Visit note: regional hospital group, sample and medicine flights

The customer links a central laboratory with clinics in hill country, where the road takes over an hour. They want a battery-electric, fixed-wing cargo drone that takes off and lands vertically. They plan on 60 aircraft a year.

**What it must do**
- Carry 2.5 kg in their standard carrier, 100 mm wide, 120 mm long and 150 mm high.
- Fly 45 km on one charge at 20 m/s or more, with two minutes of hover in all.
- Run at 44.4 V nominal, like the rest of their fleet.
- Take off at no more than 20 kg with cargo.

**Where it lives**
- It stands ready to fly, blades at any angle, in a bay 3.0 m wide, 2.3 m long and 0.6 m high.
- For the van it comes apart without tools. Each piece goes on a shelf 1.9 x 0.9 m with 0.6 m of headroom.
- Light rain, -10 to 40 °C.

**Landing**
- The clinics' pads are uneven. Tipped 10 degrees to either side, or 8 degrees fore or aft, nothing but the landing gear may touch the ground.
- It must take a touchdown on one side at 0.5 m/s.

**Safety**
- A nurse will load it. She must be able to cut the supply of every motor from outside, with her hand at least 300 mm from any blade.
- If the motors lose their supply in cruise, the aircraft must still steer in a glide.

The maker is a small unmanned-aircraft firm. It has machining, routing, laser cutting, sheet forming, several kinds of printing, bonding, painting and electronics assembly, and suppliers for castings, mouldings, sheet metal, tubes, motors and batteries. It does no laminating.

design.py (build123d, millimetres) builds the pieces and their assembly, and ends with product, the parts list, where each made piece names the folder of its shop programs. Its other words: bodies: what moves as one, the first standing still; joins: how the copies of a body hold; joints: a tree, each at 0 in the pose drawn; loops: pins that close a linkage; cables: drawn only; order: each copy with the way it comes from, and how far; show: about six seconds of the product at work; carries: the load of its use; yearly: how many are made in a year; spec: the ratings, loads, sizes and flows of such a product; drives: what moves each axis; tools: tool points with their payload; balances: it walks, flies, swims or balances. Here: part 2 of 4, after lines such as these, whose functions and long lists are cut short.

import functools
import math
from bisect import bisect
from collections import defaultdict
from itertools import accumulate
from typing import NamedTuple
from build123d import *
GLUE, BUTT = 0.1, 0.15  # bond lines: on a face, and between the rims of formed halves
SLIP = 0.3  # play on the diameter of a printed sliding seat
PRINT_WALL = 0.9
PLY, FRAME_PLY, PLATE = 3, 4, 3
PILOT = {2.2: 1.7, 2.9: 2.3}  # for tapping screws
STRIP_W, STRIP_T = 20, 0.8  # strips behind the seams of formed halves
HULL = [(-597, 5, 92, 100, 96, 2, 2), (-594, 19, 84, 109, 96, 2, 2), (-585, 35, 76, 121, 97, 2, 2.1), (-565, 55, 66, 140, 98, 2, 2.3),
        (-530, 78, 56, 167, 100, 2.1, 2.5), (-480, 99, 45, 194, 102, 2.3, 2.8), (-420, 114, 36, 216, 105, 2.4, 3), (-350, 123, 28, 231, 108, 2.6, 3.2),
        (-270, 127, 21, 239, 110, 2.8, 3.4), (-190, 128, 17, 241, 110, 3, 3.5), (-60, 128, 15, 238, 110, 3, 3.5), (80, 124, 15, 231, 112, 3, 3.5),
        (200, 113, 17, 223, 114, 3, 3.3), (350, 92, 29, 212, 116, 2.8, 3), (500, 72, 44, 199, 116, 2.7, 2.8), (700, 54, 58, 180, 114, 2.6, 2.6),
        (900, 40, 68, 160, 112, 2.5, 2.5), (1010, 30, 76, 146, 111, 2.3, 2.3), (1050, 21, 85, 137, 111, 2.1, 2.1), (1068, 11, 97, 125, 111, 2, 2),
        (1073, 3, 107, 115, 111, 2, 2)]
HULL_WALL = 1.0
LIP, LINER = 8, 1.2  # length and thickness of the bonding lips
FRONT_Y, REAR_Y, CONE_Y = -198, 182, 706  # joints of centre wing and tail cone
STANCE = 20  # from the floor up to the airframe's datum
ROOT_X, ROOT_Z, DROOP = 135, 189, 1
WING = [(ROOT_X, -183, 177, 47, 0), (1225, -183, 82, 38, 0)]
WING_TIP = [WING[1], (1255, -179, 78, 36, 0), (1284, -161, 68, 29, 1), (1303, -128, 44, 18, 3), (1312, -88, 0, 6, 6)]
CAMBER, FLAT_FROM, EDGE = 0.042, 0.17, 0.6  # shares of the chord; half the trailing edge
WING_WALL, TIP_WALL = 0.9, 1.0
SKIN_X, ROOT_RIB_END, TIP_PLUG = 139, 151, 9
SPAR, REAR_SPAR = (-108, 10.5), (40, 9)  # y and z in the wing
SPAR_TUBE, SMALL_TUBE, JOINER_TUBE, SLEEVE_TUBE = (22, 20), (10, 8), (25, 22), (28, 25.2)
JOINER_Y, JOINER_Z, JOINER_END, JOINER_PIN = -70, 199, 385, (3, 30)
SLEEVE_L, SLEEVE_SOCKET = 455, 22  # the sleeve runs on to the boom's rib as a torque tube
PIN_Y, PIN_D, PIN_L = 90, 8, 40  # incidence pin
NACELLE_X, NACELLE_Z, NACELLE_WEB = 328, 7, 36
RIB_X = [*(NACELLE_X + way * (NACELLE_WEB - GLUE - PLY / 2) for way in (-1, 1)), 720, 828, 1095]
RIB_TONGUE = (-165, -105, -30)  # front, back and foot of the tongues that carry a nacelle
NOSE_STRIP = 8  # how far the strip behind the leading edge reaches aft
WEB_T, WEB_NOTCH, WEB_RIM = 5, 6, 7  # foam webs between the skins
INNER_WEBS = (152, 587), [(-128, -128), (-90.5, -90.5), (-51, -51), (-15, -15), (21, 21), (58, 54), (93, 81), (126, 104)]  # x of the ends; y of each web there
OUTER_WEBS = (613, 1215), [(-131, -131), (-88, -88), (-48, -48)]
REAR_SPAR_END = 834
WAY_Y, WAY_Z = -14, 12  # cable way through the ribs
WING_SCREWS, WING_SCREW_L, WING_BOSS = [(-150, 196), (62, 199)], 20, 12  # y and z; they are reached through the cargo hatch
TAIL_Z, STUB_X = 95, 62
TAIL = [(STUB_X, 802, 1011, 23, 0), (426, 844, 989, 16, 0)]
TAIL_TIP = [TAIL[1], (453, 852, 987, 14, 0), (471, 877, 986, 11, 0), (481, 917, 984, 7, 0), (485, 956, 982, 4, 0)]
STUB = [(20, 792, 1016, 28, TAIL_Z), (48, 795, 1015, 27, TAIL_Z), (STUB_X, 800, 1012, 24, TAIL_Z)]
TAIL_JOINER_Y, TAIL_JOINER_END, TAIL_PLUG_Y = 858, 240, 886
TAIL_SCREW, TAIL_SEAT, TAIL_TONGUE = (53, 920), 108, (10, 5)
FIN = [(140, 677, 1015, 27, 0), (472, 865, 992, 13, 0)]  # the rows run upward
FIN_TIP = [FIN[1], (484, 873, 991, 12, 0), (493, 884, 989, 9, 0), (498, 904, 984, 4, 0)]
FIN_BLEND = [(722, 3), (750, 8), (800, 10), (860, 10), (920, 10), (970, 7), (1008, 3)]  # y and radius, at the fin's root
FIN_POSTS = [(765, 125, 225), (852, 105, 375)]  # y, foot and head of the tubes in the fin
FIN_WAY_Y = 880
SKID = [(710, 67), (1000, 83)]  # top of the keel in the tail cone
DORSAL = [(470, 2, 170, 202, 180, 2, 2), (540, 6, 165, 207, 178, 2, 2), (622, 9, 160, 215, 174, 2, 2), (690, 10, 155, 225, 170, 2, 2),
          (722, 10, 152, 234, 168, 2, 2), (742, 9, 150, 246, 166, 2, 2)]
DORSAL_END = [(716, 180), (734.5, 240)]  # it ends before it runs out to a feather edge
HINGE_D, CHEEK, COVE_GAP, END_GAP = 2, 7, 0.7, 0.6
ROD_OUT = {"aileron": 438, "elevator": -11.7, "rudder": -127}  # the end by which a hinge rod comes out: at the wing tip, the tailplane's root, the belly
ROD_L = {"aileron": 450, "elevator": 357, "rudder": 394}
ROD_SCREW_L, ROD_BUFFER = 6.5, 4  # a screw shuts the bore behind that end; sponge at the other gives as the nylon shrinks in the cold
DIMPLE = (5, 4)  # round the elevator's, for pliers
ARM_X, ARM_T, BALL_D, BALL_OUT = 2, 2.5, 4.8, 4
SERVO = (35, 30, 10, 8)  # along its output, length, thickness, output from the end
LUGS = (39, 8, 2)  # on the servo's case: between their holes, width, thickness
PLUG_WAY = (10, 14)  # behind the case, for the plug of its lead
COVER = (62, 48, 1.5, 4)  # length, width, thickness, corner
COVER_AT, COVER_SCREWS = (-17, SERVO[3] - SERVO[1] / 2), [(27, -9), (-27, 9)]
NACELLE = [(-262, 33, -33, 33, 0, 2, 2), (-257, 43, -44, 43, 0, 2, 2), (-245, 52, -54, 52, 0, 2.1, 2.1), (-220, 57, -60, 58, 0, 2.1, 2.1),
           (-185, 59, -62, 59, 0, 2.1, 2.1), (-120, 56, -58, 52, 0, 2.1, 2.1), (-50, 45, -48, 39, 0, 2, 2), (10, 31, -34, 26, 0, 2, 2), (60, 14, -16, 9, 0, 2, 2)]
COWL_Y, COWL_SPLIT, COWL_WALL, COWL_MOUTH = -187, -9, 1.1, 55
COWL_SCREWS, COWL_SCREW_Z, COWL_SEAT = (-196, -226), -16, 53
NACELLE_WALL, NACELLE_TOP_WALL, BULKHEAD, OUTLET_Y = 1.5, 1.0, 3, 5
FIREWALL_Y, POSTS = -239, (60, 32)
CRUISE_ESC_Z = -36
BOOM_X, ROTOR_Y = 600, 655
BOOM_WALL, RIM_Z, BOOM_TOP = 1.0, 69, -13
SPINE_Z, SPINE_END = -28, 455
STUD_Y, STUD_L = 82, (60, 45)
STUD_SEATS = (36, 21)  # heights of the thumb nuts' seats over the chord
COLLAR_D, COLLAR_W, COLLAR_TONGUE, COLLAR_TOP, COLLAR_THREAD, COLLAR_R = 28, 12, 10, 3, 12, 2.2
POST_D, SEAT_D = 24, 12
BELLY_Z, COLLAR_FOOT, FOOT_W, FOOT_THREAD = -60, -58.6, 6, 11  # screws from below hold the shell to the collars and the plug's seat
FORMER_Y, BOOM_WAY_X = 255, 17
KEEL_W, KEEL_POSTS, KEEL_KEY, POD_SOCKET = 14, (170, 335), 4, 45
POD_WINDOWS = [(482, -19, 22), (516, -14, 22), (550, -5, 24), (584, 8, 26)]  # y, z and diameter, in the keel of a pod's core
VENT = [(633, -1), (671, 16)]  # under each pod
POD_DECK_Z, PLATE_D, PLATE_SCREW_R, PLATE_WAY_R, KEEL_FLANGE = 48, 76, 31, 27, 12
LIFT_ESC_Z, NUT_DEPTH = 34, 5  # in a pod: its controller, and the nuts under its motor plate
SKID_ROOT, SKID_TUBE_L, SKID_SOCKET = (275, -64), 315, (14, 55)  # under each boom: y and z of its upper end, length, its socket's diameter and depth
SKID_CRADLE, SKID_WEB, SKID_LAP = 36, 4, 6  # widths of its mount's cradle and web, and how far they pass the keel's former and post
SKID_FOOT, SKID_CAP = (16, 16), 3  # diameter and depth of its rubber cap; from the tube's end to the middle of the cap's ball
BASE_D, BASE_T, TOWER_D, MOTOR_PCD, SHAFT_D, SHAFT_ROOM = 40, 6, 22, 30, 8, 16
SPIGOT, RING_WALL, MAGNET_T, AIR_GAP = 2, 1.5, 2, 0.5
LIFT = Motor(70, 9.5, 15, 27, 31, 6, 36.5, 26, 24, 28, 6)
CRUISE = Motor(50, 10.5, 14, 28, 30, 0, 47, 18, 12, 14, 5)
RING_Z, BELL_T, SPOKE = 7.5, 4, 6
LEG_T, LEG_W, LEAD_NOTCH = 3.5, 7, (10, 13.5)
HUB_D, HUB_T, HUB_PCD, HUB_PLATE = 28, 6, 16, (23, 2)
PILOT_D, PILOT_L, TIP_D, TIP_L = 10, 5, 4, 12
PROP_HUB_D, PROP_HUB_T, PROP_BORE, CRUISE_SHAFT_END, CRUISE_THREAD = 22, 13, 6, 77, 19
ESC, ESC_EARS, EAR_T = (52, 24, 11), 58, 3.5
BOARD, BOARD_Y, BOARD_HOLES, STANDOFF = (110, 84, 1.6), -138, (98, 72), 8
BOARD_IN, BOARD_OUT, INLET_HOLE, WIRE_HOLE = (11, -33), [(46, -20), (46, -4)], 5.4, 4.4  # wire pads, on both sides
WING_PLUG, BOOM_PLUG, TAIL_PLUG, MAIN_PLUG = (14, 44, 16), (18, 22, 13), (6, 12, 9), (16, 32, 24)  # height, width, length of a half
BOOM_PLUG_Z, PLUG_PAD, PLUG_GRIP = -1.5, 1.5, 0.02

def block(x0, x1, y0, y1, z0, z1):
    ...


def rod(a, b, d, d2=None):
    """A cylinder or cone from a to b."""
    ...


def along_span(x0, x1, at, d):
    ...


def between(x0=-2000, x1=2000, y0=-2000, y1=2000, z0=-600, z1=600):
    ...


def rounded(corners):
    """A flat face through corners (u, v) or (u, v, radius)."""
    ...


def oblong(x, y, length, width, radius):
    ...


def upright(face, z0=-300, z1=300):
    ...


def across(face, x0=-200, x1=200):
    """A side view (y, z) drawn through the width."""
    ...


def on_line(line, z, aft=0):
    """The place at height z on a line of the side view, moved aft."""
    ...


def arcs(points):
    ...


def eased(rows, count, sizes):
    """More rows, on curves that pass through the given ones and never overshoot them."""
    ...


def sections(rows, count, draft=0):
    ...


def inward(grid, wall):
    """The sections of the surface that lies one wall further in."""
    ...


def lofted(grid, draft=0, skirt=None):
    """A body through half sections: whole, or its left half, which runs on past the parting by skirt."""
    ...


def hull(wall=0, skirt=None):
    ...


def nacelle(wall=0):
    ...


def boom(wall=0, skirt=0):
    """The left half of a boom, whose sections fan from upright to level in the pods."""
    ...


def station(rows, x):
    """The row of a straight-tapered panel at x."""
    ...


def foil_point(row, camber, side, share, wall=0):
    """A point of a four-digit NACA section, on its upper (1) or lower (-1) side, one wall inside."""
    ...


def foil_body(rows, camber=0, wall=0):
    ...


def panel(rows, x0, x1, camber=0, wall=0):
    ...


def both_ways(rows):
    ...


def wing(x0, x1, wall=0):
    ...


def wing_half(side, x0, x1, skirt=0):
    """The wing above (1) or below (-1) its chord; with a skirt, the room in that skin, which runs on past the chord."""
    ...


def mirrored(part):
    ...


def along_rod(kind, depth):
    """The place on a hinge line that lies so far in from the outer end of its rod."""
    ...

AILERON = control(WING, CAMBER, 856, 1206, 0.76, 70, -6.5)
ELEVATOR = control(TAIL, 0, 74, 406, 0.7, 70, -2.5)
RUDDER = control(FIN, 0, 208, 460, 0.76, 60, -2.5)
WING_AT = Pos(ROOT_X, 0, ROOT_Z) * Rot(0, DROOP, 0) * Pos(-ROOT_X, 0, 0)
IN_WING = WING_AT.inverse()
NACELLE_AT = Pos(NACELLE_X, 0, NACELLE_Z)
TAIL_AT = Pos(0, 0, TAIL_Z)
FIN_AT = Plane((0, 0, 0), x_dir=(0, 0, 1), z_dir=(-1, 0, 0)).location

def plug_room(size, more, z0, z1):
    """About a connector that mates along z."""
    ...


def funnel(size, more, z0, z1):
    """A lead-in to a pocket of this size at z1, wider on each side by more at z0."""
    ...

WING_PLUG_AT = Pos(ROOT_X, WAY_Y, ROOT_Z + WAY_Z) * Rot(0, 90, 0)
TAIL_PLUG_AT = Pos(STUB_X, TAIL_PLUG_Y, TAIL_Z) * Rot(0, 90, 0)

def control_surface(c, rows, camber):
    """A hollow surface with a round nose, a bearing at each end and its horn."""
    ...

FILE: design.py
def hinge_seat(c, kind):
    """What a panel needs round a surface: the solids of cove, cheeks and servo bay, and what is cut out of them."""
    s, (depth, length, thick, out), (apart, lug_w, lug_t) = c.servo, SERVO, LUGS
    floor, r, back, middle = s.Z - thick / 2, max(c.radii), s.X - depth, (s.X - depth / 2, s.Y + COVER_AT[1])
    web = upright(rounded([(-CHEEK, -c.radius(0) - 2), (c.length + CHEEK, -c.radius(c.length) - 2), (c.length + CHEEK, 200), (-CHEEK, 200)]), -40, 40)
    screws = [((middle[0], middle[1] + way * apart / 2), 14) for way in (1, -1)] + [((s.X + COVER_AT[0] + x, middle[1] + y), 9) for x, y in COVER_SCREWS]
    rod_end = ROD_L[kind] + ROD_BUFFER
    solids = [web, block(back - 1.4, s.X + 7.2, s.Y + out - length - 1.4, s.Y + out + 1.4, floor, floor + thick + 1.2), upright(c.window(1.8), -40, floor + 1.3),
              upright(oblong(*middle, lug_w + 3, apart + lug_w + 2, 5), floor, s.Z + lug_t / 2 + 1.2), *(rod((*at, floor), (*at, floor + deep + 1), 6) for at, deep in screws),
              *(block(x, x + 1.2, s.Y + out + 0.5, -r, -40, 40) for x in (back - 1.4, s.X + 6)),
              rod((along_rod(kind, rod_end - 20), 0, 0), (along_rod(kind, rod_end + 1.2), 0, 0), 6)]  # the rod's far end lies deep in this boss
    holes = [upright(c.notch(END_GAP), -50, 50), rod((-END_GAP, 0, 0), (c.length + END_GAP, 0, 0), 2 * (c.radii[0] + COVE_GAP), 2 * (c.radii[1] + COVE_GAP)),
             upright(c.window(0.3), -50, floor), block(back - 0.2, s.X + 0.2, s.Y + out - length - 0.2, s.Y + out + 0.2, floor - 1, floor + thick + 0.2),
             upright(oblong(*middle, lug_w + 0.6, apart + lug_w - 0.4, 3.5), floor - 1, s.Z + lug_t / 2),  # the servo is screwed down by its lugs
             block(s.X, s.X + 6, s.Y - out, s.Y + out, floor - 1, floor + thick - 0.5),
             block(back - PLUG_WAY[0], back + 1, s.Y + out - length, s.Y + out - length + PLUG_WAY[1], floor - 1, floor + thick - 0.5),
             *(rod((*at, floor - 1), (*at, floor + deep), PILOT[2.2]) for at, deep in screws)]
    return [c.frame * shape for shape in solids], [*(c.frame * shape for shape in holes), *c.bush_seats(END_GAP), c.bore(along_rod(kind, -1), along_rod(kind, rod_end))]


def rod_screw_seat(c, kind):
    """The bore behind a hinge rod, and the recess for the head of the screw that shuts it."""
    seat = -ROD_SCREW_L - GLUE
    return [c.bore(along_rod(kind, 70), along_rod(kind, seat - 1)), c.bore(along_rod(kind, seat), along_rod(kind, seat - 25), 6.2)]


def make_servo_cover():
    with BuildPart() as cover:
        with BuildSketch(Plane.YZ):
            RectangleRounded(COVER[1], COVER[0], COVER[3])
            with Locations(*((y, x) for x, y in COVER_SCREWS)):
                Circle(1.2, mode=Mode.SUBTRACT)
            with Locations((-COVER_AT[1], ARM_X + ARM_T / 2 - COVER_AT[0])):
                Rectangle(17, ARM_T + 2, mode=Mode.SUBTRACT)  # for the arm
        extrude(amount=COVER[2] / 2, both=True)
    return cover.part


# ---------------------------------------------------------------- tail


def make_tail_cone():
    """The end of the fuselage, with the tailplane's stubs and the fin's sockets."""
    under, rows, (screw_x, screw_y), (width, thick) = HULL_WALL + GLUE, both_ways(STUB), TAIL_SCREW, TAIL_TONGUE
    with BuildPart() as cone:
        add(hull() & between(y0=CONE_Y + 0.2))
        add(hull(under) & between(y0=CONE_Y - LIP - 4, y1=CONE_Y + 1))  # lip
        add(foil_body(rows))
        add(hull(under + LINER) & between(y0=CONE_Y - 20, y1=CONE_Y + 4), mode=Mode.SUBTRACT)
        add(hull(HULL_WALL) & between(y0=CONE_Y + 3, y1=HULL[-1][0] - 6), mode=Mode.SUBTRACT)
        add(foil_body(rows, 0, 1) & between(2 - STUB_X, STUB_X - 2), mode=Mode.SUBTRACT)
        add(hull(0.5) & across(rounded([*SKID, *((y, 0) for y, z in SKID[::-1])]), -1, 1))  # takes a tail strike
        add([hull(0.5) & FIN_AT * RUDDER.bore(ROD_OUT["rudder"] - 20, end, d) for end, d in ((ROD_OUT["rudder"], 9), (0, 5))])  # guides the rudder's rod
        add([FIN_AT * shape for shape in (RUDDER.bore(ROD_OUT["rudder"], 0), *rod_screw_seat(RUDDER, "rudder"))], mode=Mode.SUBTRACT)
        add(rod((1 - STUB_X, TAIL_JOINER_Y, TAIL_Z), (STUB_X - 1, TAIL_JOINER_Y, TAIL_Z), SMALL_TUBE[0] + 3.4))
        for y, foot, head in FIN_POSTS:
            add(hull(0.5) & rod((0, y, foot - 4), (0, y, head), SMALL_TUBE[0] + 3.4))
            add(hull(0.5) & between(y0=y - 0.6, y1=y + 0.6, z0=foot + 4))
            add(rod((0, y, foot), (0, y, head), SMALL_TUBE[0] + 2 * GLUE), mode=Mode.SUBTRACT)
            add(rod((0, y, foot - 5 * (y < 800)), (0, y, head), 5), mode=Mode.SUBTRACT)
        add(rod((0, FIN_WAY_Y, 130), (0, FIN_WAY_Y, 200), 8), mode=Mode.SUBTRACT)
        solids = [TAIL_PLUG_AT * plug_room(TAIL_PLUG, 1.3, -TAIL_PLUG[2], -1), block(screw_x - 7.5, STUB_X - 1, screw_y - 7, screw_y + 7, TAIL_Z - 5, TAIL_Z + 6),
                  rod((screw_x, screw_y, TAIL_Z), (screw_x, screw_y, TAIL_SEAT), 9)]
        holes = [TAIL_PLUG_AT * plug_room(TAIL_PLUG, GLUE, -TAIL_PLUG[2] - 1, 1), rod((0, TAIL_JOINER_Y, TAIL_Z), (STUB_X + 1, TAIL_JOINER_Y, TAIL_Z), SMALL_TUBE[0] + 2 * GLUE),
                 block(screw_x - 5.5, STUB_X + 1, screw_y - width / 2 - SLIP, screw_y + width / 2 + SLIP, TAIL_Z - thick / 2 - SLIP, TAIL_Z + thick / 2 + SLIP),
                 rod((screw_x, screw_y, TAIL_Z - 6), (screw_x, screw_y, TAIL_SEAT + 1), 3.4)]
        for shapes, mode in ((solids, Mode.ADD), (holes, Mode.SUBTRACT)):
            add(shapes + [s.mirror(Plane.YZ) for s in shapes], mode=mode)
    return cone.part


def tail_rib(rows, x, *ways):
    """A web in a printed panel, with ways for powder and leads."""
    return panel(rows, x - 0.5, x + 0.5, 0, PRINT_WALL / 2) - [rod((x - 1, y, 0), (x + 1, y, 0), 8) for y in ways]


@functools.cache
def make_tailplane_left():
    x0, x1, (screw_x, screw_y), (width, thick) = STUB_X + 0.2, TAIL[1][0], TAIL_SCREW, TAIL_TONGUE
    solids, holes = hinge_seat(ELEVATOR, "elevator")
    inside, plug_at = panel(TAIL, x0 + 1, x1 - 1, 0, PRINT_WALL / 2), TAIL_AT.inverse() * TAIL_PLUG_AT
    with BuildPart() as plane:
        add(panel(TAIL, x0, x1))
        add(panel(TAIL, x0 + 3, x1 + 1, 0, PRINT_WALL), mode=Mode.SUBTRACT)
        for shape in solids:
            add(shape & inside)
        add([tail_rib(TAIL, TAIL_JOINER_END, 842, 895), tail_rib(TAIL, 335, 895)])
        add(inside & between(x1=TAIL_JOINER_END, y0=TAIL_JOINER_Y - 0.5, y1=TAIL_JOINER_Y + 0.5))  # spar web
        add(rod((x0 + 1, TAIL_JOINER_Y, 0), (TAIL_JOINER_END + 3, TAIL_JOINER_Y, 0), SMALL_TUBE[0] + 2.4))
        add(plug_at * plug_room(TAIL_PLUG, 1.3, 1, TAIL_PLUG[2]))
        add(ELEVATOR.bore(ROD_OUT["elevator"] + 1, 1 - CHEEK, DIMPLE[0] + 3))
        add(block(screw_x - 5, x0 + 1, screw_y - width / 2, screw_y + width / 2, -thick / 2, thick / 2))  # tongue
        chamfer(plane.faces().sort_by(Axis.X)[0].edges(), 1)
        add(holes, mode=Mode.SUBTRACT)
        add(ELEVATOR.bore(*(ROD_OUT["elevator"] + way * DIMPLE[1] for way in (-1, 1)), DIMPLE[0]), mode=Mode.SUBTRACT)  # the stub shuts the rod in
        add(rod((x0 - 1, TAIL_JOINER_Y, 0), (TAIL_JOINER_END + 4, TAIL_JOINER_Y, 0), SMALL_TUBE[0] + SLIP), mode=Mode.SUBTRACT)
        add(rod((x0 - 0.2, TAIL_JOINER_Y, 0), (x0 + 1, TAIL_JOINER_Y, 0), SMALL_TUBE[0] + 2.4, SMALL_TUBE[0]), mode=Mode.SUBTRACT)  # lead-in
        add(plug_at * plug_room(TAIL_PLUG, GLUE, -1, TAIL_PLUG[2] + 1), mode=Mode.SUBTRACT)
        with Locations((screw_x, screw_y, thick / 2)):
            Hole(2, thick)  # M3 insert
    return plane.part


def make_tailplane_right():
    return mirrored(make_tailplane_left())


def foil_room(rows, camber, wall):
    """The room in a tip; in the tail's, whose nose is sharp, it is a smaller section."""
    if camber:
        return foil_body(rows, camber, wall)
    return foil_body([(x, lead + 2.5 * wall, trail - 8 * wall, depth - 2.3 * wall, lift) for x, lead, trail, depth, lift in rows])


def tip(rows, tip_rows, camber, skin, plug, end_y, wall=1.25):
    """A hollow tip whose plug is bonded in the open end of a panel."""
    x, rows_out, straight = rows[1][0], eased(tip_rows, 9, 4), [(0, *rows[1][1:]), rows[1]]
    with BuildPart() as cap:
        add(foil_body(rows_out, camber) & between(x0=x + 0.15))
        add(panel(straight, x - plug, x + 1, camber, skin + GLUE) & between(y1=end_y))
        add(foil_room([station(straight, at) for at in (x - plug - 1, x + 3)], camber, skin + 1.3) & between(y1=end_y - 1.2), mode=Mode.SUBTRACT)
        room = [(at, lead + (at - x) / 30, *rest) for at, lead, *rest in rows_out[:7 if camber else 5]]  # further back where the nose sweeps round
        add(foil_room(room, camber, wall) & between(x + 2, x + 76), mode=Mode.SUBTRACT)
    return cap.part


@functools.cache
def make_tail_tip():
    """The same piece on both sides, since the section is symmetric."""
    return tip(TAIL, TAIL_TIP, 0, PRINT_WALL, 8, 930)


@functools.cache
def make_elevator_left():
    return control_surface(ELEVATOR, TAIL, 0)


def make_elevator_right():
    return mirrored(make_elevator_left())


def fin_blend():
    """The hollow flanks by which the fin runs into the tail cone; they end before a feather edge"""
    def over_cone(x, y):
        return Vector(x, y, LINER + 2 * GLUE + max(p.Z for p, normal in hull().find_intersection_points(Axis((x, y, 0), (0, 0, 1)))))

    wires = []
    for y, r in FIN_BLEND:
        row = station(FIN, over_cone(1, y).Z + r)
        half = foil_point(row, 0, 1, (y - row[1]) / (row[2] - row[1])).Z
        corner, toe = over_cone(half + 0.5, y), over_cone(half + 0.5 + r, y)
        left = [Vector(half - 0.4, y, corner.Z + r), corner, toe, toe - (0, 0, 4)]
        right = [Vector(-p.X, p.Y, p.Z) for p in left[::-1]]
        wires.append(Wire([Edge.make_bezier(*left[:3]), *(Edge.make_line(a, b) for a, b in zip(left[2:] + right[:1], left[3:] + right[:2])),
                           Edge.make_bezier(*right[1:]), Edge.make_line(right[-1], left[0])]))
    return FIN_AT.inverse() * Solid.make_loft(wires)


def make_fin():
    x0, x1 = FIN[0][0], FIN[1][0]
    solids, holes = hinge_seat(RUDDER, "rudder")
    seat = [FIN_AT.inverse() * (hull(wall) & between(y0=CONE_Y - 60)) for wall in (-GLUE, -GLUE - 1.2)]
    inside = panel(FIN, x0 + 1, x1 - 1, 0, PRINT_WALL / 2)
    with BuildPart() as fin:
        add(panel(FIN, x0, x1))
        add(foil_body(eased(FIN_TIP, 7, 4)))
        add(fin_blend())
        add(panel(FIN, x0 - 1, x1 - 2, 0, PRINT_WALL) - seat[1], mode=Mode.SUBTRACT)
        add(foil_room([station(FIN, x1 - 4), *FIN_TIP[1:3]], 0, 1.25) & between(x1=FIN_TIP[2][0] - 2, y1=945), mode=Mode.SUBTRACT)  # the tip is hollow ahead of the hinge
        for shape in solids:
            add(shape & inside)
        add([tail_rib(FIN, 305, 820, 890), tail_rib(FIN, FIN_POSTS[1][2], 835, 900), tail_rib(FIN, 425, 875, 915)])
        for y, foot, head in FIN_POSTS:
            add(rod((x0, y, 0), (head + 2, y, 0), SMALL_TUBE[0] + 2.4))
            add(inside & between(x1=head, y0=y - 0.5, y1=y + 0.5))
            holes.append(rod((x0 - 1, y, 0), (head + 3, y, 0), SMALL_TUBE[0] + 2 * GLUE))
        add(holes, mode=Mode.SUBTRACT)
        add(RUDDER.bore(-CHEEK - 0.1, 2 - CHEEK, DIMPLE[0], HINGE_D), mode=Mode.SUBTRACT)  # the rod goes in from below
        add([rod((x0, y, 0), (195, y, 0), 8) for y in (FIN_WAY_Y, 810, 735)], mode=Mode.SUBTRACT)
        add(seat[0], mode=Mode.SUBTRACT)
    return fin.part


def make_rudder():
    return control_surface(RUDDER, FIN, 0)


def make_dorsal_fillet():
    grid = sections(DORSAL, 14)
    with BuildPart() as dorsal:
        add(lofted(grid))
        add(lofted(inward(grid, PRINT_WALL)[4:-1]) - FIN_AT * panel(FIN, FIN[0][0], 300, 0, -GLUE - LINER), mode=Mode.SUBTRACT)
        add(hull(-0.14), mode=Mode.SUBTRACT)
        add(FIN_AT * panel(FIN, FIN[0][0], 300, 0, -GLUE), mode=Mode.SUBTRACT)
        add(across(rounded([on_line(DORSAL_END, 100), (900, 100), (900, 300), on_line(DORSAL_END, 300)])), mode=Mode.SUBTRACT)
    return dorsal.solids().sort_by(SortBy.VOLUME)[-1]


# ---------------------------------------------------------------- wing

INSIDE = WING_WALL + GLUE


def wing_cuts(side):
    """The openings in a skin, seen from above."""
    level = Plane(Vector(AILERON.frame.position.X, AILERON.frame.position.Y), x_dir=Vector(AILERON.frame.x_axis.direction.X, AILERON.frame.x_axis.direction.Y), z_dir=(0, 0, 1))
    cuts = [level * AILERON.notch(1, 4.5)]
    cuts += [Pos(BOOM_X, y) * Face(Wire.make_circle((SEAT_D if side > 0 else POST_D) / 2 + 0.5)) for y in (-STUD_Y, STUD_Y)]
    if side < 0:
        cuts += [level * AILERON.window(0.5), oblong(BOOM_X, 0, BOOM_PLUG[0] + 8, BOOM_PLUG[1] + 8, 4.5), oblong(NACELLE_X, WAY_Y - 22, 14, 36, 4.5)]
        cuts += [oblong(x + way * 3, sum(RIB_TONGUE[:2]) / 2, 9.6, RIB_TONGUE[1] - RIB_TONGUE[0] + 8, 4.5) for x, way in zip(RIB_X, (1, -1))]
    return cuts


@functools.cache
def wing_skin(side):
    with BuildPart() as skin:
        add(wing_half(side, SKIN_X, WING[1][0] - GLUE) - between(z0=-BUTT / 2, z1=BUTT / 2))
        add(wing_half(side, SKIN_X - 5, WING[1][0] + 5, 6), mode=Mode.SUBTRACT)
        add([upright(cut, -60, 60) for cut in wing_cuts(side)], mode=Mode.SUBTRACT)
    return skin.part


def make_upper_skin_left():
    return wing_skin(1)


def make_lower_skin_left():
    return wing_skin(-1)


def make_upper_skin_right():
    return mirrored(wing_skin(1))


def make_lower_skin_right():
    return mirrored(wing_skin(-1))


def joiner_height(x):
    """The joiner is level, so it rises in the drooping panel."""
    return (JOINER_Z - ROOT_Z) / math.cos(math.radians(DROOP)) + (x - ROOT_X) * math.tan(math.radians(DROOP))


def make_nose_strip_left():
    """Lies behind the seam of the skins at the leading edge"""
    x0, x1 = INNER_WEBS[0][0], OUTER_WEBS[0][1]
    with BuildPart() as strip:
        add(wing(x0, x1, INSIDE) & between(y1=WING[0][1] + NOSE_STRIP))
        add(wing(x0 - 1, x1 + 1, INSIDE + STRIP_T), mode=Mode.SUBTRACT)
    return strip.part


def make_nose_strip_right():
    return mirrored(make_nose_strip_left())


class Web(NamedTuple):
    """Foam that stands between the skins and keeps them from buckling"""
    span: tuple
    ends: tuple  # y at both

    def y(self, x):
        return station(list(zip(self.span, self.ends)), x)[1]

    def heights(self, x):
        """Of its foot, of its top, and of the floor of its notch in a rib."""
        row = station(WING, x)
        foot, top = (foil_point(row, CAMBER, side, (self.y(x) - row[1]) / (row[2] - row[1]), INSIDE).Z for side in (-1, 1))
        return foot, top, top - min(WEB_NOTCH, 0.4 * (top - foot))

    def way(self):
        return Vector(self.span[1] - self.span[0], self.ends[1] - self.ends[0]).normalized()

    def frame(self):
        return Plane((self.span[0], self.ends[0], 0), x_dir=self.way().cross(Vector(0, 0, 1)), z_dir=(0, 0, 1)).location


WEBS = {f"{bay} web {letter}": Web(span, ends) for bay, (span, rows) in (("Inner", INNER_WEBS), ("Outer", OUTER_WEBS)) for letter, ends in zip("ABCDEFGH", rows)}


def make_web(name):
    web = WEBS[name]
    stations = [web.span[0], *(x for x in RIB_X if web.span[0] < x < web.span[1]), web.span[1]]

    def along(x):
        return (x - web.span[0]) / web.way().X

    with BuildPart() as strip:
        with BuildSketch(Plane.YZ):
            add(rounded([(along(x), web.heights(x)[side]) for side, row in enumerate((stations, stations[::-1])) for x in row]))
            for x in stations[1:-1]:
                with Locations((along(x), web.heights(x)[2])):
                    Rectangle(PLY + SLIP, 60, align=(Align.CENTER, Align.MAX), mode=Mode.SUBTRACT)  # over a rib
            for x0, x1 in zip(stations, stations[1:]):
                count = round((x1 - x0) / 36)
                for x in (x0 + (x1 - x0) * (k + 0.5) / count for k in range(count)):
                    foot, top, floor = web.heights(x)
                    if (d := math.floor(min(top - foot - 2 * WEB_RIM, (x1 - x0) / count - 12))) >= WEB_RIM:
                        with Locations((along(x), (foot + top) / 2)):
                            Circle(d / 2, mode=Mode.SUBTRACT)
        extrude(amount=WEB_T / 2, both=True)
    return strip.part


def wing_rib(x):
    """Inboard of the boom a rib is bonded on the tubes and carries the nacelle; outboard it slides on them as the skins grow with heat"""
    row, inboard, short = station(WING, x + PLY / 2), x < BOOM_X, x > REAR_SPAR_END
    last, play = 0.7 if short else 0.9, 2 * GLUE if inboard else SLIP
    upper, lower = ([Vector(p.Y, p.Z) for p in (foil_point(row, CAMBER, side, last * (k / 20) ** 2, INSIDE) for k in range(21))] for side in (1, -1))
    with BuildPart() as rib:
        with BuildSketch(Plane.YZ):
            add(Face(Wire([*arcs(lower), Edge.make_line(lower[-1], upper[-1]), *arcs(upper[::-1])])))
            with Locations((row[1] + NOSE_STRIP + 0.5, 0)):
                Rectangle(20, 60, align=(Align.MAX, Align.CENTER), mode=Mode.SUBTRACT)  # for the nose strip
            if inboard:
                front, back, foot = RIB_TONGUE
                add(rounded([(front, 0), (front, foot, 4), (back, foot, 4), (back, 0)]))
            holes = [(SPAR, SPAR_TUBE[0] + play)] + [(REAR_SPAR, SMALL_TUBE[0] + play)] * (not short)
            holes += [((JOINER_Y, joiner_height(x)), SLEEVE_TUBE[0] + play)] if inboard else [((JOINER_Y, 10), 20), ((-150, 5), 13)]
            for at, d in holes:
                with Locations(at):
                    Circle(d / 2, mode=Mode.SUBTRACT)
            with Locations((WAY_Y - 12 * short, WAY_Z - 2 * short)):
                SlotOverall(*((28, 12) if short else (48, 14)), mode=Mode.SUBTRACT)  # cable way
            with Locations(*((web.y(x), web.heights(x)[2]) for web in WEBS.values() if web.span[0] < x < web.span[1])):
                Rectangle(WEB_T + SLIP, 20, align=(Align.CENTER, Align.MIN), mode=Mode.SUBTRACT)
        extrude(amount=PLY / 2, both=True)
    return rib.part


def make_rib_a():
    return wing_rib(RIB_X[0])


def make_rib_b():
    return wing_rib(RIB_X[1])


def make_rib_c():
    return wing_rib(RIB_X[2])


def make_rib_d():
    return wing_rib(RIB_X[3])


def make_rib_e():
    return wing_rib(RIB_X[4])


@functools.cache
def make_root_rib_left():
    """Closes the panel, and holds the spars, the joiner's sleeve, the incidence pin, the plug and the wing screws' inserts."""
    face, inside = ROOT_X + 0.2, wing(SKIN_X - 1, ROOT_RIB_END, INSIDE + 0.5)
    with BuildPart() as rib:
        add(wing(ROOT_X - 2, SKIN_X - 0.2) & IN_WING * between(x0=face))
        add(wing(SKIN_X - 1, ROOT_RIB_END, INSIDE))
        add(wing(SKIN_X - 1.5, ROOT_RIB_END + 1, INSIDE + 1.2), mode=Mode.SUBTRACT)
        bosses = [along_span(SKIN_X - 2, ROOT_RIB_END, at, tube[0] + 5) for at, tube in ((SPAR, SPAR_TUBE), (REAR_SPAR, SMALL_TUBE))]
        bosses += [IN_WING * along_span(SKIN_X - 2, ROOT_RIB_END, (y, JOINER_Z), d + 5) for y, d in ((JOINER_Y, SLEEVE_TUBE[0]), (PIN_Y, PIN_D))]
        add(bosses + [IN_WING * WING_PLUG_AT * plug_room(WING_PLUG, 1.6, 2, WING_PLUG[2] - 2)])
        add([IN_WING * along_span(SKIN_X - 2, ROOT_X + 13, at, 11) for at in WING_SCREWS])
        add([IN_WING * along_span(ROOT_X, face + depth, at, d) for at in WING_SCREWS for depth, d in ((8, 5), (20, 4.4))], mode=Mode.SUBTRACT)  # M4 inserts
        add([along_span(SKIN_X, ROOT_RIB_END + 1, at, tube[0] + 2 * GLUE) for at, tube in ((SPAR, SPAR_TUBE), (REAR_SPAR, SMALL_TUBE))], mode=Mode.SUBTRACT)
        add([IN_WING * along_span(ROOT_X - 1, ROOT_RIB_END + 2, (y, JOINER_Z), d + GLUE) for y, d in ((JOINER_Y, SLEEVE_TUBE[0]), (PIN_Y, PIN_D))], mode=Mode.SUBTRACT)
        add(IN_WING * WING_PLUG_AT * plug_room(WING_PLUG, GLUE, -1, WING_PLUG[2] + 1), mode=Mode.SUBTRACT)
    return rib.part


def make_root_rib_right():
    return mirrored(make_root_rib_left())

@functools.cache
def make_boom_rib_left():
    """The hard point of a boom: two posts for its collars and studs, and the seats of its socket and of the torque tube"""
    x0, x1, top, tube_end = BOOM_X - 9, BOOM_X + 9, BOOM_PLUG_Z + BOOM_PLUG[2], ROOT_X + SLEEVE_L + 0.5
    with BuildPart() as rib:
        add(wing(x0, x1, INSIDE) & between(y0=WING[0][1] + NOSE_STRIP + 0.5))
        add([wing(a, b, INSIDE + 1.2) for a, b in ((x0 - 1, BOOM_X - 1.2), (BOOM_X + 1.2, x1 + 1))], mode=Mode.SUBTRACT)
        add([along_span(x0, x1, at, tube[0] + 4) for at, tube in ((SPAR, SPAR_TUBE), (REAR_SPAR, SMALL_TUBE))])
        add(IN_WING * along_span(tube_end - SLEEVE_SOCKET, BOOM_X, (JOINER_Y, JOINER_Z), SLEEVE_TUBE[0] + 4) & wing(x0 - 30, x1, INSIDE + 0.2))
        for y, seat in zip((-STUD_Y, STUD_Y), STUD_SEATS):
            add([rod((BOOM_X, y, BOOM_TOP), (BOOM_X, y, COLLAR_TOP + 2), POST_D), rod((BOOM_X, y, 0), (BOOM_X, y, seat), SEAT_D)])
        add(Pos(BOOM_X, 0, 0) * plug_room(BOOM_PLUG, 2.3, -8, top + 1.5))
        add([along_span(x0 - 9, x1 + 9, at, tube[0] + 2 * GLUE) for at, tube in ((SPAR, SPAR_TUBE), (REAR_SPAR, SMALL_TUBE))], mode=Mode.SUBTRACT)
        add([IN_WING * along_span(x0 - 40, end, (JOINER_Y, JOINER_Z), d) for end, d in ((tube_end, SLEEVE_TUBE[0] + 2 * GLUE), (tube_end + 2, SLEEVE_TUBE[1]))], mode=Mode.SUBTRACT)
        for y, long in ((-STUD_Y, 0), (STUD_Y, 1.2)):  # the front tongue sets the boom fore and aft; the rear one has a slot
            pocket = COLLAR_TONGUE + SLIP, COLLAR_W + SLIP + long
            with Locations((BOOM_X, y, BOOM_TOP)):
                Box(*pocket, 2 * (COLLAR_TOP - BOOM_TOP) + 1, mode=Mode.SUBTRACT)
                Cylinder(2.4 + long / 3, 120, mode=Mode.SUBTRACT)
            add(Pos(BOOM_X, y, BOOM_TOP) * funnel(pocket, (COLLAR_R, 1), 0, COLLAR_R), mode=Mode.SUBTRACT)
        add(Pos(BOOM_X, 0, 0) * plug_room(BOOM_PLUG, GLUE, -20, top), mode=Mode.SUBTRACT)
        add(Pos(BOOM_X, 0, 0) * funnel([size + 1 for size in BOOM_PLUG], (0.9, 0.9), -8, BOOM_PLUG_Z), mode=Mode.SUBTRACT)  # leads the plug in
        add(along_span(x0 - 5, BOOM_X - 3, (0, top - 6), 12), mode=Mode.SUBTRACT)  # the socket's lead
        add([along_span(x0 - 1, x1 + 1, (y, z), d) for y, z, d in ((-33, WAY_Z, 16), (-148, 5, 14))], mode=Mode.SUBTRACT)
    return rib.part


def make_boom_rib_right():
    return mirrored(make_boom_rib_left())


@functools.cache
def make_aileron_frame_left():
    """The false spar behind the skins' cut-out, with the hinge cheeks and the servo's bay"""
    solids, holes = hinge_seat(AILERON, "aileron")
    inside = wing(REAR_SPAR_END, WING[1][0], INSIDE)
    with BuildPart() as spar:
        for shape in solids:
            add(shape & inside)
        add(holes, mode=Mode.SUBTRACT)
        end = AILERON.length + CHEEK
        add(AILERON.bore(end + 0.1, end - 2, DIMPLE[0], HINGE_D), mode=Mode.SUBTRACT)  # a lead-in for the rod
    return spar.part


def make_aileron_frame_right():
    return mirrored(make_aileron_frame_left())


@functools.cache
def make_aileron_left():
    return control_surface(AILERON, WING, CAMBER)


def make_aileron_right():
    return mirrored(make_aileron_left())


@functools.cache
def make_wing_tip_left():
    with BuildPart() as cap:
        add(tip(WING, WING_TIP, CAMBER, WING_WALL, TIP_PLUG, 60, TIP_WALL))
        add(AILERON.bore(ROD_OUT["aileron"] - 8, ROD_OUT["aileron"] + ROD_SCREW_L + 2, 6.5))  # guides the aileron's rod
        add(rod_screw_seat(AILERON, "aileron"), mode=Mode.SUBTRACT)
    return cap.part


def make_wing_tip_right():
    return mirrored(make_wing_tip_left())


# ---------------------------------------------------------------- nacelles


def nacelle_body(side):
    """The fairing above (1) or below (-1) the wing, with two webs that stand on the skin and, below, lap the ribs' tongues; the top has a front wall that is bonded to the bulkhead."""
    chord, back, wall = -NACELLE_Z, COWL_Y + BULKHEAD, NACELLE_TOP_WALL if side > 0 else NACELLE_WALL
    tail = rounded([(-88, back + GLUE), (88, back + GLUE), (7, OUTLET_Y, 6), (-7, OUTLET_Y, 6)])  # the top ends before it runs out to a feather edge
    region = upright(tail, chord + GLUE) if side > 0 else between(y0=back - 1, y1=OUTLET_Y, z1=chord - GLUE)
    with BuildPart() as fairing:
        add(nacelle() & region)
        webs = [between(x, x + 2, y1=-95) for x in (-NACELLE_WEB - 2, NACELLE_WEB)] + [between(y1=back + wall)] * (side > 0)
        add(nacelle(wall) - webs, mode=Mode.SUBTRACT)
        add(NACELLE_AT.inverse() * wing(NACELLE_X - 80, NACELLE_X + 80, -0.14), mode=Mode.SUBTRACT)
    return fairing.solids().sort_by(SortBy.VOLUME)[-1]


@functools.cache
def make_nacelle_top_left():
    return nacelle_body(1)


def make_nacelle_top_right():
    return mirrored(make_nacelle_top_left())


@functools.cache
def make_nacelle_left():
    """The lower fairing, open aft for the cooling air, with the bulkhead and the posts of the firewall."""
    back, (across_posts, high) = COWL_Y + BULKHEAD, POSTS
    with BuildPart() as body:
        add(nacelle_body(-1) & between(y0=back))
        add(nacelle() & between(y0=COWL_Y, y1=back))
        for way in (1, -1):
            x = way * across_posts / 2
            add([rod((x, COWL_Y + 1, z), (x, FIREWALL_Y, z), 9) for z in (high / 2, -high / 2)])
            add(block(x - 1, x + 1, FIREWALL_Y, COWL_Y + 1, -high / 2, high / 2))
            x0, x1 = sorted((x, way * (COWL_SEAT - 3.2)))
            add(block(x0, x1, FIREWALL_Y, COWL_Y + 1, COWL_SCREW_Z - 1, COWL_SCREW_Z + 1))
            for y in COWL_SCREWS:
                add(rod((x0 + 4 * (way > 0), y, COWL_SCREW_Z), (x1 - 4 * (way < 0), y, COWL_SCREW_Z), 6) & between(y0=FIREWALL_Y))
                add(rod((way * (COWL_SEAT - 11), y, COWL_SCREW_Z), (way * COWL_SEAT, y, COWL_SCREW_Z), PILOT[2.2]), mode=Mode.SUBTRACT)
            for z in (high / 2, -high / 2):  # M3 inserts
                add([rod((x, FIREWALL_Y - 1, z), (x, FIREWALL_Y + depth, z), d) for depth, d in ((6, 4), (9, 3.4))], mode=Mode.SUBTRACT)
            ear = way * ESC_EARS / 2
            add(rod((ear, COWL_Y + 1, CRUISE_ESC_Z), (ear, COWL_Y + 10, CRUISE_ESC_Z), 7))
            add(rod((ear, COWL_Y - 1, CRUISE_ESC_Z), (ear, COWL_Y + 11, CRUISE_ESC_Z), PILOT[2.9]), mode=Mode.SUBTRACT)
        with BuildSketch(Plane.XZ.offset(-COWL_Y + 1)):  # ways for air and cable; the upper one only saves weight
            with Locations((0, -54)):
                SlotOverall(36, 8)
            with GridLocations(86, 0, 2, 1), Locations((0, -27)):
                Circle(6)
            with Locations((0, 30)):
                SlotOverall(50, 22)
        extrude(amount=-BULKHEAD - 1.05, mode=Mode.SUBTRACT)
    return body.part


def make_nacelle_right():
    return mirrored(make_nacelle_left())


@functools.cache
def cowl():
    front = NACELLE[0][0]
    with BuildPart() as shell:
        add(nacelle() & between(y1=COWL_Y - 0.2))
        add(nacelle(COWL_WALL) & between(y0=front + 2), mode=Mode.SUBTRACT)
        add(rod((0, front - 1, 0), (0, front + 3, 0), COWL_MOUTH), mode=Mode.SUBTRACT)
    return shell.part


def cowl_flanks(x0, x1, z0, z1):
    return [block(*sorted((way * x0, way * x1)), min(COWL_SCREWS) - 4, max(COWL_SCREWS) + 6, z0, z1) for way in (1, -1)]


def make_cowl_top():
    with BuildPart() as top:
        add(cowl() & between(z0=COWL_SPLIT + 0.15))
        add([flank & nacelle(COWL_WALL / 2) for flank in cowl_flanks(COWL_SEAT - 3, 70, COWL_SPLIT + 0.15, COWL_SPLIT + 3)])
        add(cowl_flanks(COWL_SEAT - 3.1, COWL_SEAT - 1.6, COWL_SCREW_Z - 4, COWL_SPLIT + 2))  # laps
        add([rod((-70, y, COWL_SCREW_Z), (70, y, COWL_SCREW_Z), 2.5) for y in COWL_SCREWS], mode=Mode.SUBTRACT)
        scoop = ((0, -250, 66), (0, -205, 65))
        add(rod(*scoop, 30.4) & nacelle(COWL_WALL / 2) & between(y1=-208))  # air scoop, open at its rear
        add(rod(*scoop, 28) & between(y1=-206), mode=Mode.SUBTRACT)
    return top.part


def make_cowl_bottom():
    with BuildPart() as bottom:
        add(cowl() & between(z1=COWL_SPLIT - 0.15))
        add([flank & nacelle(COWL_WALL / 2) for flank in cowl_flanks(COWL_SEAT - 1.5, 70, COWL_SCREW_Z - 4, COWL_SPLIT - 0.15)])
        for y in COWL_SCREWS:
            add(rod((-70, y, COWL_SCREW_Z), (70, y, COWL_SCREW_Z), 2.5), mode=Mode.SUBTRACT)
            add([rod((way * COWL_SEAT, y, COWL_SCREW_Z), (way * 70, y, COWL_SCREW_Z), 5) for way in (1, -1)], mode=Mode.SUBTRACT)
    return bottom.part


def make_firewall():
    with BuildPart() as plate:
        with BuildSketch():
            RectangleRounded(POSTS[0] + 10, POSTS[1] + 10, 5)
            Circle(SHAFT_ROOM / 2, mode=Mode.SUBTRACT)
            with GridLocations(*POSTS, 2, 2):
                Circle(1.7, mode=Mode.SUBTRACT)
            with PolarLocations(MOTOR_PCD / 2, 4, 45):
                Circle(2.25, mode=Mode.SUBTRACT)
        extrude(amount=PLATE)
    return plate.part


# ---------------------------------------------------------------- booms


def boom_cuts():
    """The openings of a boom in the side view: for the collars, the plug and the pods' vents."""
    cuts = [oblong(y, BOOM_TOP + 5, COLLAR_W + 14, 20, 4.5) for y in (-STUD_Y, STUD_Y)] + [oblong(0, BOOM_TOP + 4, 76, 20, 4.5)]
    (y0, z0), (y1, z1) = VENT
    vent = [(y0 + 8, z0 - 18), (y1 + 12, z1 - 16), (y1, z1 + 3, 4.5), (y0, z0 + 3, 4.5)]
    return cuts + [rounded([(way * c[0], *c[1:]) for c in vent[::way]]) for way in (1, -1)]


def make_boom_half():
    """The boom is the same fore and aft, so one half serves all four places."""
    with BuildPart() as shell:
        add(boom() & between(BUTT / 2, z1=RIM_Z))
        add(boom(BOOM_WALL, 1), mode=Mode.SUBTRACT)
        add([across(cut, -10, 60) for cut in boom_cuts()], mode=Mode.SUBTRACT)
        add([rod((0, y, BELLY_Z - 1), (0, y, BELLY_Z + 4), 3.4) for y in (-STUD_Y, 0, STUD_Y)], mode=Mode.SUBTRACT)
    return shell.part


def in_boom(region):
    """What of a region, which is the same on both sides, fits inside the boom's shell."""
    half = boom(BOOM_WALL + GLUE) & region
    return half + half.mirror(Plane.YZ)


def boom_ways(y0, y1, z):
    """Notches for the cables beside the boom's tube."""
    return [block(*sorted((way * (BOOM_WAY_X - 4), way * 40)), y0, y1, z - 5, z + 5) for way in (1, -1)]


def seam_backing(region):
    """Strips behind the seams of the boom's halves."""
    half = (boom(BOOM_WALL + GLUE) & region) - boom(BOOM_WALL + GLUE + PRINT_WALL, 1)
    return [*half.solids(), *half.mirror(Plane.YZ).solids()]


def boom_post(y0, y1):
    """A ring on the boom's tube, with a post from the shell's belly to its back."""
    return [rod((0, y0, SPINE_Z), (0, y1, SPINE_Z), SPAR_TUBE[0] + 3), in_boom(between(x1=FOOT_W / 2 + 2, y0=y0, y1=y1))]


def collar_fork(y0, y1):
    """Two cheeks beside a collar's foot, which keep it from turning."""
    return [block(*sorted(way * (FOOT_W / 2 + t) for t in (GLUE, 1.6)), y0, y1, COLLAR_FOOT + 2, COLLAR_FOOT + 14) for way in (1, -1)]


def make_plug_seat():
    """Spaces and keys the two collars, and carries the plug between them"""
    foot, end = BOOM_PLUG_Z - BOOM_PLUG[2] - PLUG_PAD, STUD_Y - COLLAR_W / 2 - GLUE
    with BuildPart() as seat:
        add(seam_backing(between(x1=KEEL_W / 2, y0=-end, y1=end, z1=SPINE_Z)))
        add(in_boom(between(y0=-1, y1=1, z1=foot - 3)))
        add(rod((0, -11, SPINE_Z), (0, 11, SPINE_Z), SPAR_TUBE[0] + 3) & between(z1=foot))
        add(block(-BOOM_PLUG[0] / 2, BOOM_PLUG[0] / 2, -11, 11, SPINE_Z, foot))
        add(in_boom(between(y0=-4, y1=4, z1=SPINE_Z)) & rod((0, 0, BELLY_Z), (0, 0, SPINE_Z), 7))
        for way in (1, -1):
            add(boom_post(*sorted((way * (end - 3), way * end))) + collar_fork(*sorted((way * (end - 1), way * (end + 5)))))
        add(rod((0, -STUD_Y, SPINE_Z), (0, STUD_Y, SPINE_Z), SPAR_TUBE[0] + 2 * GLUE), mode=Mode.SUBTRACT)
        add(rod((0, 0, BELLY_Z), (0, 0, BELLY_Z + FOOT_THREAD), PILOT[2.9]), mode=Mode.SUBTRACT)
    return seat.part


def keel_keys(more):
    """Above and below the boom's tube, where the keel meets the pod's core."""
    y, half = SPINE_END - POD_SOCKET, KEEL_KEY / 2 + more
    return [block(-half, half, y - 1, y + KEEL_KEY + more, z - half + 0.5, z + half - 0.5) for z in (SPINE_Z - 15.5, SPINE_Z + 15.5)]


def make_boom_keel():
    """Backs both seams of the shell, and spaces and keys the pod's core from the collar"""
    start, end = STUD_Y + COLLAR_W / 2 + GLUE, SPINE_END - POD_SOCKET - GLUE
    with BuildPart() as keel:
        add(in_boom(between(y0=FORMER_Y - LINER / 2, y1=FORMER_Y + LINER / 2)))
        add(boom_ways(FORMER_Y - 1, FORMER_Y + 1, SPINE_Z - 8), mode=Mode.SUBTRACT)
        add(seam_backing(between(x1=KEEL_W / 2, y0=start, y1=end)))
        for y0, y1 in ((start, start + 3), *((y - 1, y + 1) for y in KEEL_POSTS), (end - 3, end)):
            add(boom_post(y0, y1))
        add(collar_fork(start - 5, start + 1) + keel_keys(0))
        add(rod((0, 0, SPINE_Z), (0, SPINE_END, SPINE_Z), SPAR_TUBE[0] + 2 * GLUE), mode=Mode.SUBTRACT)
    return keel.part


def make_boom_collar():
    """Bonded on the boom's tube: its shoulders bear under the wing, its tongue locates it, and the stud draws it up"""
    with BuildPart() as collar:
        with BuildSketch(Plane.XZ) as outline:
            with Locations((0, SPINE_Z)):
                Circle(COLLAR_D / 2)
                Rectangle(POST_D - 2, BOOM_TOP - SPINE_Z, align=(Align.CENTER, Align.MIN))
                Rectangle(COLLAR_TONGUE, COLLAR_TOP - SPINE_Z, align=(Align.CENTER, Align.MIN))
                Rectangle(FOOT_W, SPINE_Z - COLLAR_FOOT, align=(Align.CENTER, Align.MAX))
            chamfer(outline.vertices().group_by(Axis.Y)[-1], 1)
            fillet([v for v in outline.vertices() if abs(v.X) < POST_D / 2 and COLLAR_FOOT + 1 < v.Y < BOOM_TOP + 1 and not (abs(v.X) > 6 and v.Y > BOOM_TOP - 1)], COLLAR_R)
            with Locations((0, SPINE_Z)):
                Circle(SPAR_TUBE[0] / 2 + GLUE / 2, mode=Mode.SUBTRACT)
        extrude(amount=COLLAR_W / 2, both=True)
        with Locations((0, 0, COLLAR_TOP)):
            Hole(2, COLLAR_THREAD)  # M4
        with Locations((0, 0, COLLAR_FOOT)):
            Hole(1.5, FOOT_THREAD)  # M3
    return collar.part


def skid_place():
    """At the skid's upper end, with z along it: it is raked aft so far that its foot stands on the floor."""
    drop = (WING_AT * Pos(BOOM_X, *SKID_ROOT)).position.Z + STANCE - SKID_FOOT[0] / 2
    slope = math.asin(drop / math.cos(math.radians(DROOP)) / (SKID_TUBE_L + SKID_CAP))
    return Pos(0, *SKID_ROOT) * Rot(-90 - math.degrees(slope), 0, 0)


SKID_AT = skid_place()


def make_skid_mount():
    """A cradle that is bonded under the boom, where the keel's former and post carry it to the tube, with a webbed socket for the skid"""
    (d, depth), front, rear = SKID_SOCKET, FORMER_Y - SKID_LAP, KEEL_POSTS[1] + SKID_LAP
    mouth = (SKID_AT * Pos(0, 0, depth - 2)).position
    with BuildPart() as mount:
        add(boom(-GLUE - 2) & between(x1=SKID_CRADLE / 2, y0=front, y1=rear, z1=SPINE_Z - 10))
        add(across(rounded([(front + 1, SPINE_Z), (front + 1, BELLY_Z - 1), (SKID_ROOT[0] - 3, SKID_ROOT[1] - 3), (mouth.Y, mouth.Z), (rear - 1, BELLY_Z), (rear - 1, SPINE_Z)]), 0, SKID_WEB / 2))
        add(boom(-GLUE, 1), mode=Mode.SUBTRACT)
        mirror(about=Plane.YZ)
        add(SKID_AT * rod((0, 0, -2), (0, 0, depth), d))
        add(SKID_AT * rod((0, 0, 0), (0, 0, 2 * depth), SMALL_TUBE[0] + 2 * GLUE), mode=Mode.SUBTRACT)
        add(SKID_AT * rod((0, 0, depth - 1), (0, 0, depth + 0.2), SMALL_TUBE[0], SMALL_TUBE[0] + 2.4), mode=Mode.SUBTRACT)  # lead-in
    return mount.part


LIFT_ESC_AT = Plane((-ESC[2] / 2, ROTOR_Y, LIFT_ESC_Z), x_dir=(0, 1, 0), z_dir=(1, 0, 0)).location
PLATE_NUTS = list(PolarLocations(PLATE_SCREW_R, 4, 45))


def make_pod_core():
    """Carries the motor plate to the boom's tube: a socket, a flanged keel, formers and a ring"""
    socket, ring, deck = SPINE_END - POD_SOCKET, POD_DECK_Z - 6, Pos(0, ROTOR_Y, POD_DECK_Z)
    room = in_boom(between(y0=ROTOR_Y - 45, z0=LIFT_ESC_Z - 10, z1=POD_DECK_Z))
    with BuildPart() as core:
        keel = (boom(BOOM_WALL + GLUE) & between(x1=KEEL_FLANGE, y0=socket, y1=ROTOR_Y - 33, z1=ring + 1)) - (boom(BOOM_WALL + GLUE + LINER, 1) & between(1.5, 60, socket - 5))
        add([keel, keel.mirror(Plane.YZ)])
        add(in_boom(between(y0=ROTOR_Y - 70, z0=ring, z1=POD_DECK_Z)))
        add([in_boom(between(y0=y, y1=y + t, z1=ring + 1)) for y, t in ((socket, 3.5), (SPINE_END, 3.5), (ROTOR_Y - 52, 2))])
        add(rod((0, socket + 1, SPINE_Z), (0, SPINE_END + 1, SPINE_Z), SPAR_TUBE[0] + 3.4))
        add(rod((0, socket - 1, SPINE_Z), (0, SPINE_END, SPINE_Z), SPAR_TUBE[0] + 2 * GLUE), mode=Mode.SUBTRACT)
        add(boom_ways(socket - 1, SPINE_END + 4, SPINE_Z + 2) + keel_keys(GLUE), mode=Mode.SUBTRACT)
        add([along_span(-2, 2, (y, z), d) for y, z, d in POD_WINDOWS], mode=Mode.SUBTRACT)
        add([rod((x, ROTOR_Y - 53, 17), (x, ROTOR_Y - 49, 17), 20) for x in (-14, 14)], mode=Mode.SUBTRACT)
        with Locations(deck):
            Cylinder(PLATE_SCREW_R + 2, 14, mode=Mode.SUBTRACT)
        for way in (1, -1):  # the controller's ears slide down into two lugs; it stands in the air that the rotor drives through motor and vent
            add(room & LIFT_ESC_AT * block(*sorted((way * (ESC[0] / 2 + 0.5), way * (ESC_EARS / 2 + 7))), -7, 30, -1.8, EAR_T + 1.8))
        add(LIFT_ESC_AT * block(-ESC_EARS / 2 - 3.8, ESC_EARS / 2 + 3.8, -4.5, 40, -GLUE, EAR_T + GLUE), mode=Mode.SUBTRACT)
        for at in PLATE_NUTS:  # each lock nut slides into its boss from the middle
            add(room & deck * at * block(-4.5, 8, -5, 5, -NUT_DEPTH - 5.4, 1))
            add([deck * at * block(-5, 3.3, -2.85, 2.85, -NUT_DEPTH - 4.2, -NUT_DEPTH), deck * at * rod((0, 0, -12), (0, 0, 1), 3.4)], mode=Mode.SUBTRACT)
    return core.part


def make_motor_plate():
    with BuildPart() as plate:
        with BuildSketch():
            Circle(PLATE_D / 2)
            Circle(SHAFT_ROOM / 2, mode=Mode.SUBTRACT)
            with PolarLocations(MOTOR_PCD / 2, 4, 45):
                Circle(2.25, mode=Mode.SUBTRACT)
            with PolarLocations(PLATE_SCREW_R, 4, 45):
                Circle(1.7, mode=Mode.SUBTRACT)
            with PolarLocations(PLATE_WAY_R, 4):
                SlotOverall(26, 13, rotation=90, mode=Mode.SUBTRACT)  # for air and the phase leads
        extrude(amount=PLATE)
    return plate.part


# ---------------------------------------------------------------- motors; z runs from the base's back toward the propeller


def turned(profile):
    with BuildPart() as piece:
        with BuildSketch(Plane.XZ):
            Polygon(*profile, align=None)
        revolve(axis=Axis.Z)
    return piece.part


def motor_stator(m):
    """The base with its bearing tower and the wound stack."""
    r, ends = m.can / 2 - RING_WALL - MAGNET_T - AIR_GAP, m.stack_z - RING_Z + 0.5
    root, bore, tower = r - (11 if m is LIFT else 7), SHAFT_D / 2 + 0.03, m.tower - 0.5
    pitch = 2 * math.pi * root / m.slots
    with BuildPart() as stator:
        with BuildSketch(Plane.XY.offset(m.stack_z)):
            Circle(r)
            with PolarLocations(root, m.slots, 180 / m.slots):
                Rectangle(r, 1.2, align=(Align.MIN, Align.CENTER), mode=Mode.SUBTRACT)
            Circle(TOWER_D / 2 - 1, mode=Mode.SUBTRACT)
        extrude(amount=m.stack)
        with BuildSketch(Plane.XY.offset(m.stack_z - ends)):  # the coils' heads
            with PolarLocations((root + r - 1.5) / 2, m.slots):
                RectangleRounded(r - 1.5 - root, pitch - 1.3, 1.5)
        extrude(amount=m.stack + 2 * ends)
        add(turned([(bore, 0), (BASE_D / 2, 0), (BASE_D / 2, BASE_T - 0.5), (BASE_D / 2 - 0.5, BASE_T), (TOWER_D / 2, BASE_T), (TOWER_D / 2, tower), (bore, tower)]))
        with Locations((0, 0, BASE_T)), PolarLocations(MOTOR_PCD / 2, 4, 45):
            Hole(2, BASE_T)  # M4
        if m is CRUISE:
            with BuildSketch():
                with Locations((0, -LEAD_NOTCH[1] - LEAD_NOTCH[0])):
                    RectangleRounded(LEAD_NOTCH[0], 2 * LEAD_NOTCH[0], 2.5)  # for the leads
            extrude(amount=BASE_T, mode=Mode.SUBTRACT)
    return stator.part


def bell_window(m):
    """One window between two spokes, about the y axis."""
    inner, outer, half = m.seat_d / 2 + 2 + 2 * (m is CRUISE), m.can / 2 - 5, math.pi / m.spokes
    wedge = rounded([(0, SPOKE / 2 / math.sin(half)), *((way * m.can * math.sin(half), SPOKE / 2 / math.sin(half) + m.can * math.cos(half)) for way in (1, -1))])
    window = (wedge & Face(Wire.make_circle(outer), [Wire.make_circle(inner)])).faces()[0]
    return window.fillet_2d(2.2, window.vertices())


def bell_profile(m):
    """From the shaft's tip down to the propeller's seat, outward, and back under the bell to the shaft's tail."""
    top, low, r, spigot = m.bell_z + BELL_T, m.bell_z - m.legs, m.can / 2, m.can / 2 - RING_WALL
    if m is LIFT:  # a pilot centres the rotor
        pilot, step, end = PILOT_D / 2 - 0.03, m.seat_z + PILOT_L, m.seat_z + TIP_L
        nose = [(0, end), (TIP_D / 2 - 0.4, end), (TIP_D / 2, end - 0.4), (TIP_D / 2, step), (pilot - 0.4, step), (pilot, step - 0.4), (pilot, m.seat_z)]
    else:
        nose = [(0, CRUISE_SHAFT_END), (PROP_BORE / 2 - 0.7, CRUISE_SHAFT_END), (PROP_BORE / 2, CRUISE_SHAFT_END - 0.7), (PROP_BORE / 2, m.seat_z)]
    skirt = [(r - LEG_T, low), (r - LEG_T, m.bell_z)] if m.legs else []
    hub = [(m.seat_d / 2, top)] if m is LIFT else [(m.seat_d / 2, top + 6), (m.seat_d / 2 + 3, top)]
    return [*nose, (m.seat_d / 2 - 0.5, m.seat_z), (m.seat_d / 2, m.seat_z - 0.5), *hub, (r - 3, top), (r, top - 1.4), (r, low + SPIGOT),
            (spigot, low + SPIGOT), (spigot, low), *skirt, (SHAFT_D / 2, m.bell_z), (SHAFT_D / 2, -2), (0, -2)]


def motor_bell(m):
    """The bell with its shaft, the steel ring and the magnets."""
    r, top = m.can / 2, m.bell_z - m.legs + SPIGOT
    with BuildPart() as bell:
        add(turned(bell_profile(m)))
        with BuildSketch(Plane.XY.offset(m.bell_z)):
            with PolarLocations(0, m.spokes):
                add(bell_window(m))
        extrude(amount=BELL_T, mode=Mode.SUBTRACT)
        if m is LIFT:
            with BuildSketch(Plane.XY.offset(m.bell_z)):
                Circle(m.can)
                Circle(m.seat_d / 2, mode=Mode.SUBTRACT)
                with PolarLocations(m.can / 2, m.spokes, 90 + 180 / m.spokes):
                    Rectangle(4 * LEG_T, LEG_W, mode=Mode.SUBTRACT)
            extrude(amount=-m.legs, mode=Mode.SUBTRACT)
            with Locations((0, 0, m.seat_z)), PolarLocations(HUB_PCD / 2, 4, 45):
                Hole(1.5, m.seat_z - m.bell_z)  # M3
        add(turned([(r - RING_WALL, RING_Z), (r, RING_Z), (r, top - 0.3), (r - 0.3, top), (r - RING_WALL, top)]))
        with BuildSketch(Plane.XY.offset(m.stack_z)):  # the magnets
            Circle(r - RING_WALL / 2)
            Circle(r - RING_WALL - MAGNET_T, mode=Mode.SUBTRACT)
            with PolarLocations(r - RING_WALL - 0.4, m.poles, 90):
                Rectangle(MAGNET_T, 1.2, align=(Align.MAX, Align.CENTER), mode=Mode.SUBTRACT)
        extrude(amount=m.stack)
    return bell.part


def make_hub_plate():
    with BuildPart() as plate:
        with BuildSketch():
            Circle(HUB_PLATE[0] / 2)
            Circle(TIP_D / 2 + 0.15, mode=Mode.SUBTRACT)
            with PolarLocations(HUB_PCD / 2, 4, 45):
                Circle(1.6, mode=Mode.SUBTRACT)
        extrude(amount=HUB_PLATE[1])
    return plate.part


def make_power_board():
    with BuildPart() as board:
        with BuildSketch():
            RectangleRounded(*BOARD[:2], 4)
            with GridLocations(*BOARD_HOLES, 2, 2):
                Circle(1.6, mode=Mode.SUBTRACT)
            for pads, d in (([BOARD_IN], INLET_HOLE), (BOARD_OUT, WIRE_HOLE)):
                with Locations(*((way * x, y) for way in (1, -1) for x, y in pads)):
                    Circle(d / 2, mode=Mode.SUBTRACT)
        extrude(amount=BOARD[2])
    return board.part


# ---------------------------------------------------------------- bought parts

SPAR_L, REAR_SPAR_L = 1075, REAR_SPAR_END - SKIN_X
BUFFER, BUFFER_PLATE, BUFFER_STUD = 10, 1, 10
PLUG_NOSE = 6
STRAP_T = 1.2
LINK_EYE, BALL_L = (8, 2.8), 6
AUTOPILOT, GNSS, RADIO, RECEIVER = (44, 84, 16), (50, 14), (30, 54, 12), (20, 36, 8)
RANGER_FLANGE, AIRSPEED, BUTTON, FUSE = (40, 40, 2), (18, 26, 9), (22, 22, 10), (22, 42, 20)
SMALL_FUSE, REGULATOR, RESERVE = (12, 24, 10), (22, 52, 14), (130, 20, 16)
PITOT_L, PITOT_OUT = 56, 20


def tube(size, length):
    with BuildPart() as piece:
        with BuildSketch():
            Circle(size[0] / 2)
            Circle(size[1] / 2, mode=Mode.SUBTRACT)
        extrude(amount=length)
    return piece.part
